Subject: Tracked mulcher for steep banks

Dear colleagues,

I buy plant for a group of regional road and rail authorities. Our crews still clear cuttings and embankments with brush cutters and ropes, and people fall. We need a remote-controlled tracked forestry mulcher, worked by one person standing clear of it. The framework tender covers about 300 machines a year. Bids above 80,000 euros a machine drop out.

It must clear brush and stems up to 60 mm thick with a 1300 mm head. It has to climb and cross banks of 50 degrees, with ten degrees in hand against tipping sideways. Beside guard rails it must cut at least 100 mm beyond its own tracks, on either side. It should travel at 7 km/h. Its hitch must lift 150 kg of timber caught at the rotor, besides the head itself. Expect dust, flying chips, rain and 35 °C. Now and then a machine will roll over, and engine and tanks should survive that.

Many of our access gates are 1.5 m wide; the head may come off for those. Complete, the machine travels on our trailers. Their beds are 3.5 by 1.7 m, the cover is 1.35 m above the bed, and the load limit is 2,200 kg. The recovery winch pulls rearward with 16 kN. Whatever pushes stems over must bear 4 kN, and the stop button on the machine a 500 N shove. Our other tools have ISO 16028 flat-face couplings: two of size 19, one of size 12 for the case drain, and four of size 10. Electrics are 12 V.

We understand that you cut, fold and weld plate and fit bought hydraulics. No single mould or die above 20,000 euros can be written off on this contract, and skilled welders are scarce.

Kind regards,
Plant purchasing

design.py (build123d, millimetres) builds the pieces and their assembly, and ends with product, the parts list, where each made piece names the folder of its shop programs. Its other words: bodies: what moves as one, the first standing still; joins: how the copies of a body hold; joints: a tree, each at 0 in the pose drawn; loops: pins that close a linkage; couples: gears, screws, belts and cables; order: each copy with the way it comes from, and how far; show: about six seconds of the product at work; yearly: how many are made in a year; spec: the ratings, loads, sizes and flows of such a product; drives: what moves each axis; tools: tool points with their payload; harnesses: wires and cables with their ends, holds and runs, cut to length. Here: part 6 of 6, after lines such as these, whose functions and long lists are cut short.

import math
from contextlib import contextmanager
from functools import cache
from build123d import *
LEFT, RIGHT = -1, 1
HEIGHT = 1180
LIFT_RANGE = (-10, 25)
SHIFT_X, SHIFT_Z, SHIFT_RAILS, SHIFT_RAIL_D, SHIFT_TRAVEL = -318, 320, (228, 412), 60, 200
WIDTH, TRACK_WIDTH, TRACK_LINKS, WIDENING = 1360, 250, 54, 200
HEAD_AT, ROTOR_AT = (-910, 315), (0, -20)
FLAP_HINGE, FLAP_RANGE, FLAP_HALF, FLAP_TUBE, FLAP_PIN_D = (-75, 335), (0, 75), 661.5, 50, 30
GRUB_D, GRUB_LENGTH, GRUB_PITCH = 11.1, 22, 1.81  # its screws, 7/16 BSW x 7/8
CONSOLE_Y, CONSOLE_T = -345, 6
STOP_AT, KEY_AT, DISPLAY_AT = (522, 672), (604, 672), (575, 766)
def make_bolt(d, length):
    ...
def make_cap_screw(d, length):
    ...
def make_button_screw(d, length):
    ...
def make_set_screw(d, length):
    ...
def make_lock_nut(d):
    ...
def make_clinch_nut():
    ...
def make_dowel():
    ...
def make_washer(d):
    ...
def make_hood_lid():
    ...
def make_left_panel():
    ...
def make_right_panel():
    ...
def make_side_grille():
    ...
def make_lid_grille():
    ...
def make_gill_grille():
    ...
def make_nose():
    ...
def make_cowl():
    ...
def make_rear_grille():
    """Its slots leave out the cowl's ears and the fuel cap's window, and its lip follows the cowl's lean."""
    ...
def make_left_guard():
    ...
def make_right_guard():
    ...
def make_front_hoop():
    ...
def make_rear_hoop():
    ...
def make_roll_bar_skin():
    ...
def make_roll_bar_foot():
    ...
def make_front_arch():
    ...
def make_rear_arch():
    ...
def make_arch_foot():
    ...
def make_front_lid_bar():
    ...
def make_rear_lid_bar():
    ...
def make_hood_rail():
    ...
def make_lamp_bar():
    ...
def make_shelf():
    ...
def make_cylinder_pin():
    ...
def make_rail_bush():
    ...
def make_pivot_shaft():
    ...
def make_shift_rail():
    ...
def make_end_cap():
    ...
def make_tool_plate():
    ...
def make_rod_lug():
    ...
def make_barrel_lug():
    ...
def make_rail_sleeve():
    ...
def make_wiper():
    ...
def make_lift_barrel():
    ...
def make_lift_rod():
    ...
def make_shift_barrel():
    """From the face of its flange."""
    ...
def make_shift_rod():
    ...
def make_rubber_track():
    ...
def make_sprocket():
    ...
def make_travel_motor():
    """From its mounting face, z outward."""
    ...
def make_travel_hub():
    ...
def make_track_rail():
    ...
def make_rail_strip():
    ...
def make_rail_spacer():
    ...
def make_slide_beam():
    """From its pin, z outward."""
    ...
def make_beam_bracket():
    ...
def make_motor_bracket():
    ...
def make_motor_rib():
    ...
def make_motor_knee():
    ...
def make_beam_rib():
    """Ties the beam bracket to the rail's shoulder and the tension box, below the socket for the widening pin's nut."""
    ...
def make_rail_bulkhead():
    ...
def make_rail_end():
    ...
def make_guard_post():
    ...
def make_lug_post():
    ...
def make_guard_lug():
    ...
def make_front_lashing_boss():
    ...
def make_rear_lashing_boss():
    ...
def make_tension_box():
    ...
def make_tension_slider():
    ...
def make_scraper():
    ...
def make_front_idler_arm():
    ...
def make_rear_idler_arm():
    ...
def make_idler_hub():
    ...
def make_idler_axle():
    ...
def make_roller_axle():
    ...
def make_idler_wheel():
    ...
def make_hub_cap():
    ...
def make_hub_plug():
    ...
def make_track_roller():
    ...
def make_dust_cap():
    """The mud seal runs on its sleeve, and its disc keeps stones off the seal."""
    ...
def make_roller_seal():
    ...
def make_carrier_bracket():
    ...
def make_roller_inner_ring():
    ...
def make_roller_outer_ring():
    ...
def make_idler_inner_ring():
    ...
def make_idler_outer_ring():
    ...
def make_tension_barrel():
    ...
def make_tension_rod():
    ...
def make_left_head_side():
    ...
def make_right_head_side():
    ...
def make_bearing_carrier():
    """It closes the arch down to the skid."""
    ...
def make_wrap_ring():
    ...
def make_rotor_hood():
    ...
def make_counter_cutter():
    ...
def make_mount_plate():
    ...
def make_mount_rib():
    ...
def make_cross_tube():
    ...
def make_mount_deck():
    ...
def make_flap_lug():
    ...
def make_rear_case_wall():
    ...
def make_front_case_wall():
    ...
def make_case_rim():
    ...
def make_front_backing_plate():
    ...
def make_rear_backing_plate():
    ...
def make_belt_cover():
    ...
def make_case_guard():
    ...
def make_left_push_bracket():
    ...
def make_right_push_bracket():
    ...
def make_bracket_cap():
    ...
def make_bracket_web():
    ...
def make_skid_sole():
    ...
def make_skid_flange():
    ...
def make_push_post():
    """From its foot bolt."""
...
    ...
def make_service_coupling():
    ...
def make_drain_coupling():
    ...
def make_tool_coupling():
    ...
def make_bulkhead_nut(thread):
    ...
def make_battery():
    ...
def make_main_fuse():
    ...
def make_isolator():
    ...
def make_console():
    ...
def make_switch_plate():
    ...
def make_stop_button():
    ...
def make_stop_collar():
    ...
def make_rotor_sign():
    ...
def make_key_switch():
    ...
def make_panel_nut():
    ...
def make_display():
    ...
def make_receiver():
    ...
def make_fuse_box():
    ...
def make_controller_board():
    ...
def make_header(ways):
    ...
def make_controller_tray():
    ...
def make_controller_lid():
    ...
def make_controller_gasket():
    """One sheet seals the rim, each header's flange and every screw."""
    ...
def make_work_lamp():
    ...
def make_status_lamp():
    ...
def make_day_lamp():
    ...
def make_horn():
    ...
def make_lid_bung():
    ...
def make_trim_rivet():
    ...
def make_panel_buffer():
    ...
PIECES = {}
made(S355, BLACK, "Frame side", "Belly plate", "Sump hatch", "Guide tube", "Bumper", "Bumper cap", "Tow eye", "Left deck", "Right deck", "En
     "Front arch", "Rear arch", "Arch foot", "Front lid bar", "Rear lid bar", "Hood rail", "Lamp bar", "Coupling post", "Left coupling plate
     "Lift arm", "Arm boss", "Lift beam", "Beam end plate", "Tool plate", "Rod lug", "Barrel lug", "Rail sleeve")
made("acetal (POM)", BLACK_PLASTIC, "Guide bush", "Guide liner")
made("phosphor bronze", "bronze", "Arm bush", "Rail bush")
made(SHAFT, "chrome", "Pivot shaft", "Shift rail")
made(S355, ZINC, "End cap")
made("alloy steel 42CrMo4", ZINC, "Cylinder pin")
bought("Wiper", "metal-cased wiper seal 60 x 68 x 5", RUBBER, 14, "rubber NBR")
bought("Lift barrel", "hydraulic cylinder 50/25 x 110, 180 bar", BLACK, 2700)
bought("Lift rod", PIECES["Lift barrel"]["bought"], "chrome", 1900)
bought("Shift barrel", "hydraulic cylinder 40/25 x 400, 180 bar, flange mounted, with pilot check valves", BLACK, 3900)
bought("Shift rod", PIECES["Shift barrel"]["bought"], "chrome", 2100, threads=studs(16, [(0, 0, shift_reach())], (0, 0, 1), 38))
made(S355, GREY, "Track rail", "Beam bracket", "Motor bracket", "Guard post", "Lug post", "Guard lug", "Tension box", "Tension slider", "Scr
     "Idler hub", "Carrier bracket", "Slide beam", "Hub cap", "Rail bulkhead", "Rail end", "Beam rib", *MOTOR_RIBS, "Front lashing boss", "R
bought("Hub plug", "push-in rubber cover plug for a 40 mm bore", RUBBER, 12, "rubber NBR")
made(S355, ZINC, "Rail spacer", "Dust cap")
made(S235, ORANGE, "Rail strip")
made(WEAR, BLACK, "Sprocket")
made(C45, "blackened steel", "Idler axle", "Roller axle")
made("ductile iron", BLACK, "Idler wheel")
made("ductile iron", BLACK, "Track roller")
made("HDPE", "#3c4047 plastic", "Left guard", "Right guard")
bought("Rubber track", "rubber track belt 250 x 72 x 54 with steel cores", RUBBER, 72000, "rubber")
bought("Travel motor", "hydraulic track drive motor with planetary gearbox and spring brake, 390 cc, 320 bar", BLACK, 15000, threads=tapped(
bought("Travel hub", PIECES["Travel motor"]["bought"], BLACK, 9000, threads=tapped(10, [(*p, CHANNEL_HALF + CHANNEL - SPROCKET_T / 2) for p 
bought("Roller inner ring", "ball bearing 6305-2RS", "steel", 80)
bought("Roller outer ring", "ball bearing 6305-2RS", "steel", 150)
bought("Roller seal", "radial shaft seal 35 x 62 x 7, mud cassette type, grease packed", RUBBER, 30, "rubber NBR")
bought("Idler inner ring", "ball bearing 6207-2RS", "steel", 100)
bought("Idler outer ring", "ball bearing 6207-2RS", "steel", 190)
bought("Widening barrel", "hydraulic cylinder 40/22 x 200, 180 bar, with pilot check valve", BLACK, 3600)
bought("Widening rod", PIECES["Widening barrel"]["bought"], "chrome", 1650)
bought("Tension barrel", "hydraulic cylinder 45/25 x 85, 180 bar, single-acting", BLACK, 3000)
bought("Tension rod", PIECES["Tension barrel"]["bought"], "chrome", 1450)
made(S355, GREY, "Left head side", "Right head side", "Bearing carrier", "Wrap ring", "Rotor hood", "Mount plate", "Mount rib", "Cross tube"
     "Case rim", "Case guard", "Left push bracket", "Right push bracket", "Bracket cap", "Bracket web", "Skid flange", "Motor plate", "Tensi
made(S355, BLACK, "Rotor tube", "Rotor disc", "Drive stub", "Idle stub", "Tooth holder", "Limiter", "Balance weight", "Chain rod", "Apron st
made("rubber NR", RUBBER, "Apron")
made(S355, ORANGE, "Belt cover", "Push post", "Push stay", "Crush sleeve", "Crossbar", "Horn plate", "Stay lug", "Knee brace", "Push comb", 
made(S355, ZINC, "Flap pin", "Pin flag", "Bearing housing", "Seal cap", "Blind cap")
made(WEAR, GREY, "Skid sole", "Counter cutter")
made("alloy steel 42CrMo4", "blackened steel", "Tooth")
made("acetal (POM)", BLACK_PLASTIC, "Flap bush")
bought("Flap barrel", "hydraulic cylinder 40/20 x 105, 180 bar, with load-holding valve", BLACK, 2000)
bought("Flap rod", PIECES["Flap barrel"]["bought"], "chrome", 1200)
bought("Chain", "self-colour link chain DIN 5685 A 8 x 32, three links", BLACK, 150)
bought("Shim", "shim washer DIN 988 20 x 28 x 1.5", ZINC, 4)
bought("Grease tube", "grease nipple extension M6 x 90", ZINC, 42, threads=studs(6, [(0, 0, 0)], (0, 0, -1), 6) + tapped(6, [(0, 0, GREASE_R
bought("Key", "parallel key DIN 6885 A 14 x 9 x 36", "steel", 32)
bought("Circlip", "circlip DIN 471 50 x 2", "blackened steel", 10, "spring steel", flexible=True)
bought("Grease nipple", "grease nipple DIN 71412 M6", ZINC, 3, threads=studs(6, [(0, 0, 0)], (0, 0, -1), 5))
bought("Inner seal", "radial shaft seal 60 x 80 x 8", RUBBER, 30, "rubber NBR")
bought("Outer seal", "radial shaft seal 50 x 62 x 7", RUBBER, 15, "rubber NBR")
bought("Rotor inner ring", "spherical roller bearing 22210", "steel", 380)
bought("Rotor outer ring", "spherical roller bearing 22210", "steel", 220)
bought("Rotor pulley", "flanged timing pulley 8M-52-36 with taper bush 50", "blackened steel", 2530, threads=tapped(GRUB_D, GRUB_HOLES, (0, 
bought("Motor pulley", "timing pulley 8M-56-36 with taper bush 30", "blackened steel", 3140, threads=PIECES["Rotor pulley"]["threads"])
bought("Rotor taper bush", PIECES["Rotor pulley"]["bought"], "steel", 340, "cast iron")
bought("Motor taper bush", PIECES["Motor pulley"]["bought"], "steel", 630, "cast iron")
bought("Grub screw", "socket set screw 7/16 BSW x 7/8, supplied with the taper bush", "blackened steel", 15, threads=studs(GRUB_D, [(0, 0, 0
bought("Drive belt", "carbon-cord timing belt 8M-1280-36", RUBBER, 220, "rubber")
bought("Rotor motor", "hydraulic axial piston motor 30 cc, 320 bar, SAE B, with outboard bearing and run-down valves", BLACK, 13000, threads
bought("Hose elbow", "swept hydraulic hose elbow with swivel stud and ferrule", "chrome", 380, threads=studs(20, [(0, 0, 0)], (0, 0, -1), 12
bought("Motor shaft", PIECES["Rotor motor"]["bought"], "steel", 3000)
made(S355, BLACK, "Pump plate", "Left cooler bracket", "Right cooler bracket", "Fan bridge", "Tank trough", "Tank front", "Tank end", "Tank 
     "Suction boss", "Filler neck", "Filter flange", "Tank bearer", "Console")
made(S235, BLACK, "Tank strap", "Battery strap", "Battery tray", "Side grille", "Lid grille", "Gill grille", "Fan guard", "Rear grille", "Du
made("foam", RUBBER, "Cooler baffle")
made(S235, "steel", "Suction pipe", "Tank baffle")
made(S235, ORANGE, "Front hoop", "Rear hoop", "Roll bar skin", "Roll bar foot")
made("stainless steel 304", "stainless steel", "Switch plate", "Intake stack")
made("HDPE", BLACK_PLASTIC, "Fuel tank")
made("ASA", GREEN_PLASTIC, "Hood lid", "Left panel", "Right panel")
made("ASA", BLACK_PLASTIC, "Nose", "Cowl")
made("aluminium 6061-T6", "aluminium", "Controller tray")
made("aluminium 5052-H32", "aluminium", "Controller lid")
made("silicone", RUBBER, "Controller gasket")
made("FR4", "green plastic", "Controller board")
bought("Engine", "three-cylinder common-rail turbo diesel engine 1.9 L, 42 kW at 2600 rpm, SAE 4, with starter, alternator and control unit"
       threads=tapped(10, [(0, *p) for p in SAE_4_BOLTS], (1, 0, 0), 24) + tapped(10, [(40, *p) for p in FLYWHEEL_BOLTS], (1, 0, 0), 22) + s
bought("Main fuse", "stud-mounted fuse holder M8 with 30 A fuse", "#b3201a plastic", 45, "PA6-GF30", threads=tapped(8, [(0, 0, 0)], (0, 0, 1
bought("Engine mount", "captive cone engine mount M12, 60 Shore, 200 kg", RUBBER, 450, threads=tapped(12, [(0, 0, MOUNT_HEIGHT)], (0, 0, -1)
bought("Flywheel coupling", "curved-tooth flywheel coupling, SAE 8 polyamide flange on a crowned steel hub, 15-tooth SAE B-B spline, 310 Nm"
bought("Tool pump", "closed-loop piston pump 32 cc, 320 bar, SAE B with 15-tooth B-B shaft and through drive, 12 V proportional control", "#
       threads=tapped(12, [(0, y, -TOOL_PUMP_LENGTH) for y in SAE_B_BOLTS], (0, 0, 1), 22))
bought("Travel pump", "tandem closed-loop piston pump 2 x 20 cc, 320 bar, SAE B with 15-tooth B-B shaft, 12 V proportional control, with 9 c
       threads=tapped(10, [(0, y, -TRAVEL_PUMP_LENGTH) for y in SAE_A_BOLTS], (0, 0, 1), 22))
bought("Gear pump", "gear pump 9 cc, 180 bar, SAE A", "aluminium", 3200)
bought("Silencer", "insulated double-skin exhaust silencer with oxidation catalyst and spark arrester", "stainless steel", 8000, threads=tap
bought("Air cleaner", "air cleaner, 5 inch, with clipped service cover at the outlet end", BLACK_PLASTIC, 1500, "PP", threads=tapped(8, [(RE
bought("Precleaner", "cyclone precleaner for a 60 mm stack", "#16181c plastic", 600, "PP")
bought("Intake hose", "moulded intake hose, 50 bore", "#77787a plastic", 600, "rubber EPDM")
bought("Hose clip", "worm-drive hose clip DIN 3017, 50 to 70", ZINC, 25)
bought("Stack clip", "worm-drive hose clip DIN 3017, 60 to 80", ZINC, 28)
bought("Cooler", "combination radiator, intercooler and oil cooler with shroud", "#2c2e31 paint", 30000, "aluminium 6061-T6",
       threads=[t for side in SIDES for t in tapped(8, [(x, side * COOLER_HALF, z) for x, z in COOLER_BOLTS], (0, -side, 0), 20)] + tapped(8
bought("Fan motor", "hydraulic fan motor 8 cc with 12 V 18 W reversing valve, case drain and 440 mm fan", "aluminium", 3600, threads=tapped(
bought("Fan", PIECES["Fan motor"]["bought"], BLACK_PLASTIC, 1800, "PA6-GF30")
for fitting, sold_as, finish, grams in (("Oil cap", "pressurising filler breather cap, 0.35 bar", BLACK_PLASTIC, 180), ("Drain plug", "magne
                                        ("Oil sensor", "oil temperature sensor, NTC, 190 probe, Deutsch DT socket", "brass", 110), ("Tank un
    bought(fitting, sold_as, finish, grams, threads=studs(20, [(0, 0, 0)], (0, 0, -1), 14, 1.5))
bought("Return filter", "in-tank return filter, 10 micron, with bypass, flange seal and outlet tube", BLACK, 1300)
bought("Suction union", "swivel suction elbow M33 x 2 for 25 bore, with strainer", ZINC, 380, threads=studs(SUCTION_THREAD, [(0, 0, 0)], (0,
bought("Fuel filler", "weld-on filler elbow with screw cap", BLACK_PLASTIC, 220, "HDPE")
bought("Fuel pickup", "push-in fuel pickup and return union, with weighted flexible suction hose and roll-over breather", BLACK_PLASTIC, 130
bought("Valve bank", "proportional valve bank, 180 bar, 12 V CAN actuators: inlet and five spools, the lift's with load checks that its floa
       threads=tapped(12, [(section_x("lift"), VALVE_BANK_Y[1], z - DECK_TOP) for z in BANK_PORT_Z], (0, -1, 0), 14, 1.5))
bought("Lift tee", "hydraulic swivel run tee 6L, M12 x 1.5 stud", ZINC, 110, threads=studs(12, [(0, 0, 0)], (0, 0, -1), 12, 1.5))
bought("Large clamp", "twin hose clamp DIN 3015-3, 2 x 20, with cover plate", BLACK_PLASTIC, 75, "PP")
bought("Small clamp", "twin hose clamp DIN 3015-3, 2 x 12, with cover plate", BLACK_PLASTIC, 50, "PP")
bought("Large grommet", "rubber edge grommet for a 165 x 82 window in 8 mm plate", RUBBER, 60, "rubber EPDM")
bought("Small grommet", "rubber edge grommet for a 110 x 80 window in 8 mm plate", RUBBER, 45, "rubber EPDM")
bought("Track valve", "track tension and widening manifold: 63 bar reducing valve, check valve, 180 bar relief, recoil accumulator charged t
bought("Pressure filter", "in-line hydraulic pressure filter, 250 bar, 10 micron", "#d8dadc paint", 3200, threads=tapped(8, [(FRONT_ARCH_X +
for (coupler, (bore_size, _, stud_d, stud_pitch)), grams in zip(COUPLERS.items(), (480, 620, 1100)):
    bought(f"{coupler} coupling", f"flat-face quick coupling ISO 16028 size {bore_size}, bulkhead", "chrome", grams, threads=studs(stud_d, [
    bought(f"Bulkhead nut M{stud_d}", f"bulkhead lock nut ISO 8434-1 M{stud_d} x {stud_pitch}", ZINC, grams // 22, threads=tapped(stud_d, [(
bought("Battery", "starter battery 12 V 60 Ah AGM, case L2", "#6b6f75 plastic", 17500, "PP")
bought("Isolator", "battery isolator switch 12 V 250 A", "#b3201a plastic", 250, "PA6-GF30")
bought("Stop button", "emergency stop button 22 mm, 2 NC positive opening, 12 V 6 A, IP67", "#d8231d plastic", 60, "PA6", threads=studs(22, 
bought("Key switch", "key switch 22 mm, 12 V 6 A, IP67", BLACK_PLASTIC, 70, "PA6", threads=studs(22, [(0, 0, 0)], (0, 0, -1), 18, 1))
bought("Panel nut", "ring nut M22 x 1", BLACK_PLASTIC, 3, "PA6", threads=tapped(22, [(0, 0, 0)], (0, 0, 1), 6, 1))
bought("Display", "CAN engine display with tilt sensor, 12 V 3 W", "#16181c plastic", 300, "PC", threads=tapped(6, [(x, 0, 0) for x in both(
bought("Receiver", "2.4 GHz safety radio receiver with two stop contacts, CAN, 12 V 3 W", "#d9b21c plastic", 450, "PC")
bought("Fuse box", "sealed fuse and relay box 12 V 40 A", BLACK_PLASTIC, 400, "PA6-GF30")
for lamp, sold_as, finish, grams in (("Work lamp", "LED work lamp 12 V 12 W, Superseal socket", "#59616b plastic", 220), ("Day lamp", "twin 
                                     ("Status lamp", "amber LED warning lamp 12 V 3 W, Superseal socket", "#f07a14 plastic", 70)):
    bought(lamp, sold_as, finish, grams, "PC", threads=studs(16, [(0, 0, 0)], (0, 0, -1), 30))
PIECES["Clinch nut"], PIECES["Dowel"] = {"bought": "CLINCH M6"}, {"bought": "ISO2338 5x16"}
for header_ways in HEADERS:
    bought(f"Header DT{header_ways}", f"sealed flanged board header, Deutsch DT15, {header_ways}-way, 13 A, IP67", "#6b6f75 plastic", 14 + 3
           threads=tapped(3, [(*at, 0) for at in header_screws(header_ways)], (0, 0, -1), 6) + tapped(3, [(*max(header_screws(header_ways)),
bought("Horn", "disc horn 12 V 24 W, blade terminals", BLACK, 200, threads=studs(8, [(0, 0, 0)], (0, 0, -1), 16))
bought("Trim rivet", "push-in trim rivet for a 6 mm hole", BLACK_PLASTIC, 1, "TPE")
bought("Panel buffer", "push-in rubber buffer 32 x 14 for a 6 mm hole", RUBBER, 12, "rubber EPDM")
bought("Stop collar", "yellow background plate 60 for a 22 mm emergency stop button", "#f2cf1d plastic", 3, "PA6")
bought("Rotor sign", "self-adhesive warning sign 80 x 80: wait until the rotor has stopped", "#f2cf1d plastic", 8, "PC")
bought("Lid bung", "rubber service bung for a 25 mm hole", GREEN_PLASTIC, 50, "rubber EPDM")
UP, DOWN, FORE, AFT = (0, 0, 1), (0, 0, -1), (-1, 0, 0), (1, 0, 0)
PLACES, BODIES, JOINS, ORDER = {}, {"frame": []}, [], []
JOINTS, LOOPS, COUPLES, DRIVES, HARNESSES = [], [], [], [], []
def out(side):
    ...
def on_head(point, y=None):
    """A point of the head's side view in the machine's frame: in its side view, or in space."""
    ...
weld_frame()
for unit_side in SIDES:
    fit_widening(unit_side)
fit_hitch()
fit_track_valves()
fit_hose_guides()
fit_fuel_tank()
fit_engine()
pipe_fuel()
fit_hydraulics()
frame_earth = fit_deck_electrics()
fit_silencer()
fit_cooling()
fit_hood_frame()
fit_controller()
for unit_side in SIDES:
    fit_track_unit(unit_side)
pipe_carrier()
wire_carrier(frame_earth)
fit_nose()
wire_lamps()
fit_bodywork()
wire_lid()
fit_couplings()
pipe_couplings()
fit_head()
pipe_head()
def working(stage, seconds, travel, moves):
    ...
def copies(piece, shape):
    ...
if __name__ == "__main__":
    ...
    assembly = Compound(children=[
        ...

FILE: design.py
        *copies("Tool plate", make_tool_plate()),  # Tool plate
        *copies("Barrel lug", make_barrel_lug()),  # Barrel lug
        *copies("Rail sleeve", make_rail_sleeve()),  # Rail sleeve
        *copies("Rod lug", make_rod_lug()),  # Rod lug
        *copies("Rail bush", make_rail_bush()),  # Rail bush
        *copies("Wiper", make_wiper()),  # Wiper
        *copies("Shift rail", make_shift_rail()),  # Shift rail
        *copies("End cap", make_end_cap()),  # End cap
        *copies("Bolt M12x30", make_bolt(12, 30)),  # Bolt M12x30
        *copies("Shift barrel", make_shift_barrel()),  # Shift barrel
        *copies("Shift rod", make_shift_rod()),  # Shift rod
        *copies("Pivot shaft", make_pivot_shaft()),  # Pivot shaft
        *copies("Set screw M10x16", make_set_screw(10, 16)),  # Set screw M10x16
        *copies("Lift barrel", make_lift_barrel()),  # Lift barrel
        *copies("Lift rod", make_lift_rod()),  # Lift rod
        *copies("Cylinder pin", make_cylinder_pin()),  # Cylinder pin
        *copies("Track valve", make_track_valve()),  # Track valve
        *copies("Large grommet", make_large_grommet()),  # Large grommet
        *copies("Small grommet", make_small_grommet()),  # Small grommet
        *copies("Small clamp", make_small_clamp()),  # Small clamp
        *copies("Large clamp", make_large_clamp()),  # Large clamp
        *copies("Bolt M8x80", make_bolt(8, 80)),  # Bolt M8x80
        *copies("Fuel tank", make_fuel_tank()),  # Fuel tank
        *copies("Fuel filler", make_fuel_filler()),  # Fuel filler
        *copies("Tank strap", make_tank_strap()),  # Tank strap
        *copies("Washer M8", make_washer(8)),  # Washer M8
        *copies("Bolt M8x12", make_bolt(8, 12)),  # Bolt M8x12
        *copies("Fuel pickup", make_fuel_pickup()),  # Fuel pickup
        *copies("Engine mount", make_engine_mount()),  # Engine mount
        *copies("Bolt M10x16", make_bolt(10, 16)),  # Bolt M10x16
        *copies("Engine", make_engine()),  # Engine
        *copies("Main fuse", make_main_fuse()),  # Main fuse
        *copies("Flywheel coupling", make_flywheel_coupling()),  # Flywheel coupling
        *copies("Bolt M10x25", make_bolt(10, 25)),  # Bolt M10x25
        *copies("Pump plate", make_pump_plate()),  # Pump plate
        *copies("Bolt M10x30", make_bolt(10, 30)),  # Bolt M10x30
        *copies("Tool pump", make_tool_pump()),  # Tool pump
        *copies("Cap screw M12x30", make_cap_screw(12, 30)),  # Cap screw M12x30
        *copies("Travel pump", make_travel_pump()),  # Travel pump
        *copies("Cap screw M12x35", make_cap_screw(12, 35)),  # Cap screw M12x35
        *copies("Gear pump", make_gear_pump()),  # Gear pump
        *copies("Cap screw M10x35", make_cap_screw(10, 35)),  # Cap screw M10x35
        *copies("Tank trough", make_tank_trough()),  # Tank trough
        *copies("Tank front", make_tank_front()),  # Tank front
        *copies("Suction pipe", make_suction_pipe()),  # Suction pipe
        *copies("Tank baffle", make_tank_baffle()),  # Tank baffle
        *copies("Tank end", make_tank_end()),  # Tank end
        *copies("Tank top", make_tank_top()),  # Tank top
        *copies("Tank bearer", make_tank_bearer()),  # Tank bearer
        *copies("Tank boss", make_tank_boss()),  # Tank boss
        *copies("Suction boss", make_suction_boss()),  # Suction boss
        *copies("Filler neck", make_filler_neck()),  # Filler neck
        *copies("Filter flange", make_filter_flange()),  # Filter flange
        *copies("Tank union", make_tank_union()),  # Tank union
        *copies("Oil sensor", make_oil_sensor()),  # Oil sensor
        *copies("Drain plug", make_drain_plug()),  # Drain plug
        *copies("Sight glass", make_sight_glass()),  # Sight glass
        *copies("Suction union", make_suction_union()),  # Suction union
        *copies("Return filter", make_return_filter()),  # Return filter
        *copies("Cap screw M8x20", make_cap_screw(8, 20)),  # Cap screw M8x20
        *copies("Valve bank", make_valve_bank()),  # Valve bank
        *copies("Lift tee", make_lift_tee()),  # Lift tee
        *copies("Battery tray", make_battery_tray()),  # Battery tray
        *copies("Battery", make_battery()),  # Battery
        *copies("Battery strap", make_battery_strap()),  # Battery strap
        *copies("Isolator", make_isolator()),  # Isolator
        *copies("Console", make_console()),  # Console
        *copies("Switch plate", make_switch_plate()),  # Switch plate
        *copies("Button screw M6x8", make_button_screw(6, 8)),  # Button screw M6x8
        *copies("Stop collar", make_stop_collar()),  # Stop collar
        *copies("Rotor sign", make_rotor_sign()),  # Rotor sign
        *copies("Stop button", make_stop_button()),  # Stop button
        *copies("Panel nut", make_panel_nut()),  # Panel nut
        *copies("Key switch", make_key_switch()),  # Key switch
        *copies("Display", make_display()),  # Display
        *copies("Button screw M6x16", make_button_screw(6, 16)),  # Button screw M6x16
        *copies("Silencer", make_silencer()),  # Silencer
        *copies("Bolt M8x25", make_bolt(8, 25)),  # Bolt M8x25
        *copies("Duct floor", make_duct_floor()),  # Duct floor
        *copies("Cooler", make_cooler()),  # Cooler
        *copies("Fan bridge", make_fan_bridge()),  # Fan bridge
        *copies("Fan motor", make_fan_motor()),  # Fan motor
        *copies("Fan", make_fan()),  # Fan
        *copies("Fan guard", make_fan_guard()),  # Fan guard
        *copies("Bolt M8x20", make_bolt(8, 20)),  # Bolt M8x20
        *copies("Left cooler bracket", make_left_cooler_bracket()),  # Left cooler bracket
        *copies("Clinch nut", make_clinch_nut()),  # Clinch nut
        *copies("Right cooler bracket", make_right_cooler_bracket()),  # Right cooler bracket
        *copies("Front arch", make_front_arch()),  # Front arch
        *copies("Hood rail", make_hood_rail()),  # Hood rail
        *copies("Rear arch", make_rear_arch()),  # Rear arch
        *copies("Front lid bar", make_front_lid_bar()),  # Front lid bar
        *copies("Rear lid bar", make_rear_lid_bar()),  # Rear lid bar
        *copies("Lamp bar", make_lamp_bar()),  # Lamp bar
        *copies("Shelf", make_shelf()),  # Shelf
        *copies("Arch foot", make_arch_foot()),  # Arch foot
        *copies("Oil cap", make_oil_cap()),  # Oil cap
        *copies("Pressure filter", make_pressure_filter()),  # Pressure filter
        *copies("Air cleaner", make_air_cleaner()),  # Air cleaner
        *copies("Intake hose", make_intake_hose()),  # Intake hose
        *copies("Hose clip", make_hose_clip()),  # Hose clip
        *copies("Stack clip", make_stack_clip()),  # Stack clip
        *copies("Intake stack", make_intake_stack()),  # Intake stack
        *copies("Precleaner", make_precleaner()),  # Precleaner
        *copies("Controller tray", make_controller_tray()),  # Controller tray
        *copies("Controller board", make_controller_board()),  # Controller board
        *copies("Header DT6", make_header(6)),  # Header DT6
        *copies("Header DT12", make_header(12)),  # Header DT12
        *copies("Header DT8", make_header(8)),  # Header DT8
        *copies("Header DT4", make_header(4)),  # Header DT4
        *copies("Header DT2", make_header(2)),  # Header DT2
        *copies("Button screw M3x6", make_button_screw(3, 6)),  # Button screw M3x6
        *copies("Controller gasket", make_controller_gasket()),  # Controller gasket
        *copies("Controller lid", make_controller_lid()),  # Controller lid
        *copies("Button screw M3x10", make_button_screw(3, 10)),  # Button screw M3x10
        *copies("Button screw M4x16", make_button_screw(4, 16)),  # Button screw M4x16
        *copies("Receiver", make_receiver()),  # Receiver
        *copies("Fuse box", make_fuse_box()),  # Fuse box
        *copies("Button screw M6x12", make_button_screw(6, 12)),  # Button screw M6x12
        *copies("Track rail", make_track_rail()),  # Track rail
        *copies("Tension box", make_tension_box()),  # Tension box
        *copies("Carrier bracket", make_carrier_bracket()),  # Carrier bracket
        *copies("Rail bulkhead", make_rail_bulkhead()),  # Rail bulkhead
        *copies("Rail end", make_rail_end()),  # Rail end
        *copies("Rear idler arm", make_rear_idler_arm()),  # Rear idler arm
        *copies("Idler hub", make_idler_hub()),  # Idler hub
        *copies("Front lashing boss", make_front_lashing_boss()),  # Front lashing boss
        *copies("Rear lashing boss", make_rear_lashing_boss()),  # Rear lashing boss
        *copies("Beam bracket", make_beam_bracket()),  # Beam bracket
        *copies("Motor bracket", make_motor_bracket()),  # Motor bracket
        *copies("Motor rib", make_motor_rib()),  # Motor rib
        *copies("Motor knee", make_motor_knee()),  # Motor knee
        *copies("Slide beam", make_slide_beam()),  # Slide beam
        *copies("Beam rib", make_beam_rib()),  # Beam rib
        *copies("Guard post", make_guard_post()),  # Guard post
        *copies("Lug post", make_lug_post()),  # Lug post
        *copies("Guard lug", make_guard_lug()),  # Guard lug
        *copies("Idler axle", make_idler_axle()),  # Idler axle
        *copies("Idler inner ring", make_idler_inner_ring()),  # Idler inner ring
        *copies("Idler outer ring", make_idler_outer_ring()),  # Idler outer ring
        *copies("Idler wheel", make_idler_wheel()),  # Idler wheel
        *copies("Dowel", make_dowel()),  # Dowel
        *copies("Hub cap", make_hub_cap()),  # Hub cap
        *copies("Bolt M16x35", make_bolt(16, 35)),  # Bolt M16x35
        *copies("Hub plug", make_hub_plug()),  # Hub plug
        *copies("Track roller", make_track_roller()),  # Track roller
        *copies("Roller axle", make_roller_axle()),  # Roller axle
        *copies("Roller inner ring", make_roller_inner_ring()),  # Roller inner ring
        *copies("Roller outer ring", make_roller_outer_ring()),  # Roller outer ring
        *copies("Roller seal", make_roller_seal()),  # Roller seal
        *copies("Dust cap", make_dust_cap()),  # Dust cap
        *copies("Washer M12", make_washer(12)),  # Washer M12
        *copies("Rail spacer", make_rail_spacer()),  # Rail spacer
        *copies("Tension barrel", make_tension_barrel()),  # Tension barrel
        *copies("Tension rod", make_tension_rod()),  # Tension rod
        *copies("Bolt M16x100", make_bolt(16, 100)),  # Bolt M16x100
        *copies("Tension slider", make_tension_slider()),  # Tension slider
        *copies("Scraper", make_scraper()),  # Scraper
        *copies("Front idler arm", make_front_idler_arm()),  # Front idler arm
        *copies("Bolt M16x90", make_bolt(16, 90)),  # Bolt M16x90
        *copies("Travel motor", make_travel_motor()),  # Travel motor
        *copies("Travel hub", make_travel_hub()),  # Travel hub
        *copies("Cap screw M10x30", make_cap_screw(10, 30)),  # Cap screw M10x30
        *copies("Sprocket", make_sprocket()),  # Sprocket
        *copies("Rail strip", make_rail_strip()),  # Rail strip
        *copies("Button screw M6x10", make_button_screw(6, 10)),  # Button screw M6x10
        *copies("Cap screw M16x120", make_cap_screw(16, 120)),  # Cap screw M16x120
        *copies("Rubber track", make_rubber_track()),  # Rubber track
        *copies("Left guard", make_left_guard()),  # Left guard
        *copies("Right guard", make_right_guard()),  # Right guard
        *copies("Horn", make_horn()),  # Horn
        *copies("Lock nut M8", make_lock_nut(8)),  # Lock nut M8
        *copies("Nose", make_nose()),  # Nose
        *copies("Day lamp", make_day_lamp()),  # Day lamp
        *copies("Washer M5", make_washer(5)),  # Washer M5
        *copies("Button screw M5x10", make_button_screw(5, 10)),  # Button screw M5x10
        *copies("Work lamp", make_work_lamp()),  # Work lamp
        *copies("Left panel", make_left_panel()),  # Left panel
        *copies("Trim rivet", make_trim_rivet()),  # Trim rivet
        *copies("Panel buffer", make_panel_buffer()),  # Panel buffer
        *copies("Side grille", make_side_grille()),  # Side grille
        *copies("Washer M6", make_washer(6)),  # Washer M6
        *copies("Right panel", make_right_panel()),  # Right panel
        *copies("Hood lid", make_hood_lid()),  # Hood lid
        *copies("Gill grille", make_gill_grille()),  # Gill grille
        *copies("Lid bung", make_lid_bung()),  # Lid bung
        *copies("Status lamp", make_status_lamp()),  # Status lamp
        *copies("Lid grille", make_lid_grille()),  # Lid grille
        *copies("Roll bar skin", make_roll_bar_skin()),  # Roll bar skin
        *copies("Front hoop", make_front_hoop()),  # Front hoop
        *copies("Rear hoop", make_rear_hoop()),  # Rear hoop
        *copies("Roll bar foot", make_roll_bar_foot()),  # Roll bar foot
        *copies("Cooler baffle", make_cooler_baffle()),  # Cooler baffle
        *copies("Cowl", make_cowl()),  # Cowl
        *copies("Rear grille", make_rear_grille()),  # Rear grille
        *copies("Service coupling", make_service_coupling()),  # Service coupling
        *copies("Bulkhead nut M18", make_bulkhead_nut(18)),  # Bulkhead nut M18
        *copies("Tool coupling", make_tool_coupling()),  # Tool coupling
        *copies("Bulkhead nut M30", make_bulkhead_nut(30)),  # Bulkhead nut M30
        *copies("Drain coupling", make_drain_coupling()),  # Drain coupling
        *copies("Bulkhead nut M22", make_bulkhead_nut(22)),  # Bulkhead nut M22
        *copies("Rotor hood", make_rotor_hood()),  # Rotor hood
        *copies("Mount rib", make_mount_rib()),  # Mount rib
        *copies("Rod hanger", make_rod_hanger()),  # Rod hanger
        *copies("Cross tube", make_cross_tube()),  # Cross tube
        *copies("Left head side", make_left_head_side()),  # Left head side
        *copies("Right head side", make_right_head_side()),  # Right head side
        *copies("Wrap ring", make_wrap_ring()),  # Wrap ring
        *copies("Mount plate", make_mount_plate()),  # Mount plate
        *copies("Mount deck", make_mount_deck()),  # Mount deck
        *copies("Flap lug", make_flap_lug()),  # Flap lug
        *copies("Tension lug", make_tension_lug()),  # Tension lug
        *copies("Rear case wall", make_rear_case_wall()),  # Rear case wall
        *copies("Front case wall", make_front_case_wall()),  # Front case wall
        *copies("Case rim", make_case_rim()),  # Case rim
        *copies("Case guard", make_case_guard()),  # Case guard
        *copies("Bracket web", make_bracket_web()),  # Bracket web
        *copies("Bracket cap", make_bracket_cap()),  # Bracket cap
        *copies("Left push bracket", make_left_push_bracket()),  # Left push bracket
        *copies("Right push bracket", make_right_push_bracket()),  # Right push bracket
        *copies("Counter cutter", make_counter_cutter()),  # Counter cutter
        *copies("Bolt M16x25", make_bolt(16, 25)),  # Bolt M16x25
        *copies("Rotor tube", make_rotor_tube()),  # Rotor tube
        *copies("Drive stub", make_drive_stub()),  # Drive stub
        *copies("Rotor disc", make_rotor_disc()),  # Rotor disc
        *copies("Idle stub", make_idle_stub()),  # Idle stub
        *copies("Tooth holder", make_tooth_holder()),  # Tooth holder
        *copies("Limiter", make_limiter()),  # Limiter
        *copies("Balance weight", make_balance_weight()),  # Balance weight
        *copies("Tooth", make_tooth()),  # Tooth
        *copies("Cap screw M16x55", make_cap_screw(16, 55)),  # Cap screw M16x55
        *copies("Bearing carrier", make_bearing_carrier()),  # Bearing carrier
        *copies("Bolt M10x20", make_bolt(10, 20)),  # Bolt M10x20
        *copies("Bearing housing", make_bearing_housing()),  # Bearing housing
        *copies("Inner seal", make_inner_seal()),  # Inner seal
        *copies("Rotor inner ring", make_rotor_inner_ring()),  # Rotor inner ring
        *copies("Rotor outer ring", make_rotor_outer_ring()),  # Rotor outer ring
        *copies("Circlip", make_circlip()),  # Circlip
        *copies("Seal cap", make_seal_cap()),  # Seal cap
        *copies("Outer seal", make_outer_seal()),  # Outer seal
        *copies("Washer M10", make_washer(10)),  # Washer M10
        *copies("Bolt M10x60", make_bolt(10, 60)),  # Bolt M10x60
        *copies("Grease tube", make_grease_tube()),  # Grease tube
        *copies("Blind cap", make_blind_cap()),  # Blind cap
        *copies("Motor plate", make_motor_plate()),  # Motor plate
        *copies("Lock nut M10", make_lock_nut(10)),  # Lock nut M10
        *copies("Rotor motor", make_rotor_motor()),  # Rotor motor
        *copies("Motor shaft", make_motor_shaft()),  # Motor shaft
        *copies("Hose elbow", make_hose_elbow()),  # Hose elbow
        *copies("Key", make_key()),  # Key
        *copies("Rotor pulley", make_rotor_pulley()),  # Rotor pulley
        *copies("Rotor taper bush", make_rotor_taper_bush()),  # Rotor taper bush
        *copies("Grub screw", make_set_screw(GRUB_D, GRUB_LENGTH)),  # Grub screw
        *copies("Motor pulley", make_motor_pulley()),  # Motor pulley
        *copies("Motor taper bush", make_motor_taper_bush()),  # Motor taper bush
        *copies("Drive belt", make_drive_belt()),  # Drive belt
        *copies("Belt cover", make_belt_cover()),  # Belt cover
        *copies("Front backing plate", make_front_backing_plate()),  # Front backing plate
        *copies("Rear backing plate", make_rear_backing_plate()),  # Rear backing plate
        *copies("Button screw M8x12", make_button_screw(8, 12)),  # Button screw M8x12
        *copies("Flap tube", make_flap_tube()),  # Flap tube
        *copies("Flap lever", make_flap_lever()),  # Flap lever
        *copies("Flap end", make_flap_end()),  # Flap end
        *copies("Flap skin", make_flap_skin()),  # Flap skin
        *copies("Flap underside", make_flap_underside()),  # Flap underside
        *copies("Flap bush", make_flap_bush()),  # Flap bush
        *copies("Flap pin", make_flap_pin()),  # Flap pin
        *copies("Pin flag", make_pin_flag()),  # Pin flag
        *copies("Bolt M8x35", make_bolt(8, 35)),  # Bolt M8x35
        *copies("Flap barrel", make_flap_barrel()),  # Flap barrel
        *copies("Flap rod", make_flap_rod()),  # Flap rod
        *copies("Chain rod", make_chain_rod()),  # Chain rod
        *copies("Chain", make_chain()),  # Chain
        *copies("Apron", make_apron()),  # Apron
        *copies("Apron strip", make_apron_strip()),  # Apron strip
        *copies("Bolt M10x12", make_bolt(10, 12)),  # Bolt M10x12
        *copies("Skid sole", make_skid_sole()),  # Skid sole
        *copies("Skid flange", make_skid_flange()),  # Skid flange
        *copies("Bolt M12x20", make_bolt(12, 20)),  # Bolt M12x20
        *copies("Crossbar", make_crossbar()),  # Crossbar
        *copies("Push comb", make_push_comb()),  # Push comb
        *copies("Push post", make_push_post()),  # Push post
        *copies("Crush sleeve", make_crush_sleeve()),  # Crush sleeve
        *copies("Horn plate", make_horn_plate()),  # Horn plate
        *copies("Stay lug", make_stay_lug()),  # Stay lug
        *copies("Knee brace", make_knee_brace()),  # Knee brace
        *copies("Push stay", make_push_stay()),  # Push stay
        *copies("Shim", make_shim()),  # Shim
        *copies("Washer M20", make_washer(20)),  # Washer M20
        *copies("Bolt M20x100", make_bolt(20, 100)),  # Bolt M20x100
        *copies("Lock nut M20", make_lock_nut(20)),  # Lock nut M20
        *copies("Washer M16", make_washer(16)),  # Washer M16
    ])

product = {
    "name": "Radio-controlled tracked forestry mulcher",
    "yearly": 300,
    "pieces": PIECES,
    "bodies": BODIES,
    "joins": JOINS,
    "joints": JOINTS,
    "loops": LOOPS,
    "couples": COUPLES,
    "drives": DRIVES,
    "tools": [{"on": "Tool plate-1", "at": list(on_head(ROTOR_AT, 0)), "payload_kg": 150}],
    "harnesses": HARNESSES,
    "order": ORDER,
    "show": [working(1, 1, 0, {"left widening": WIDENING, "right widening": WIDENING, "lift": LIFT_RANGE[1]}),
             working(2, 1, 300, {"lift": 12, "side shift": -SHIFT_TRAVEL}),
             working(3, 1.5, 900, {"lift": -2, "flap": FLAP_RANGE[1]}),
             working(4, 1.5, 1400, {"side shift": SHIFT_TRAVEL}),
             working(5, 1, 1400, {"left widening": 0, "right widening": 0, "lift": 0, "side shift": 0, "flap": 0})],
    "spec": {"grams": 1860000, "volts": 12, "size": [None, None, HEIGHT],  # 1470 kg of carrier and an estimated 390 kg of head
             "loads": [{"on": "Tow eye-1", "newtons": 16000, "way": list(AFT)}, {"on": "Crossbar-1", "newtons": 4000, "way": list(AFT)},
                       {"on": "Console-1", "newtons": 500, "way": list(out(RIGHT)), "at": [STOP_AT[0], CONSOLE_Y, STOP_AT[1]]}]},
}
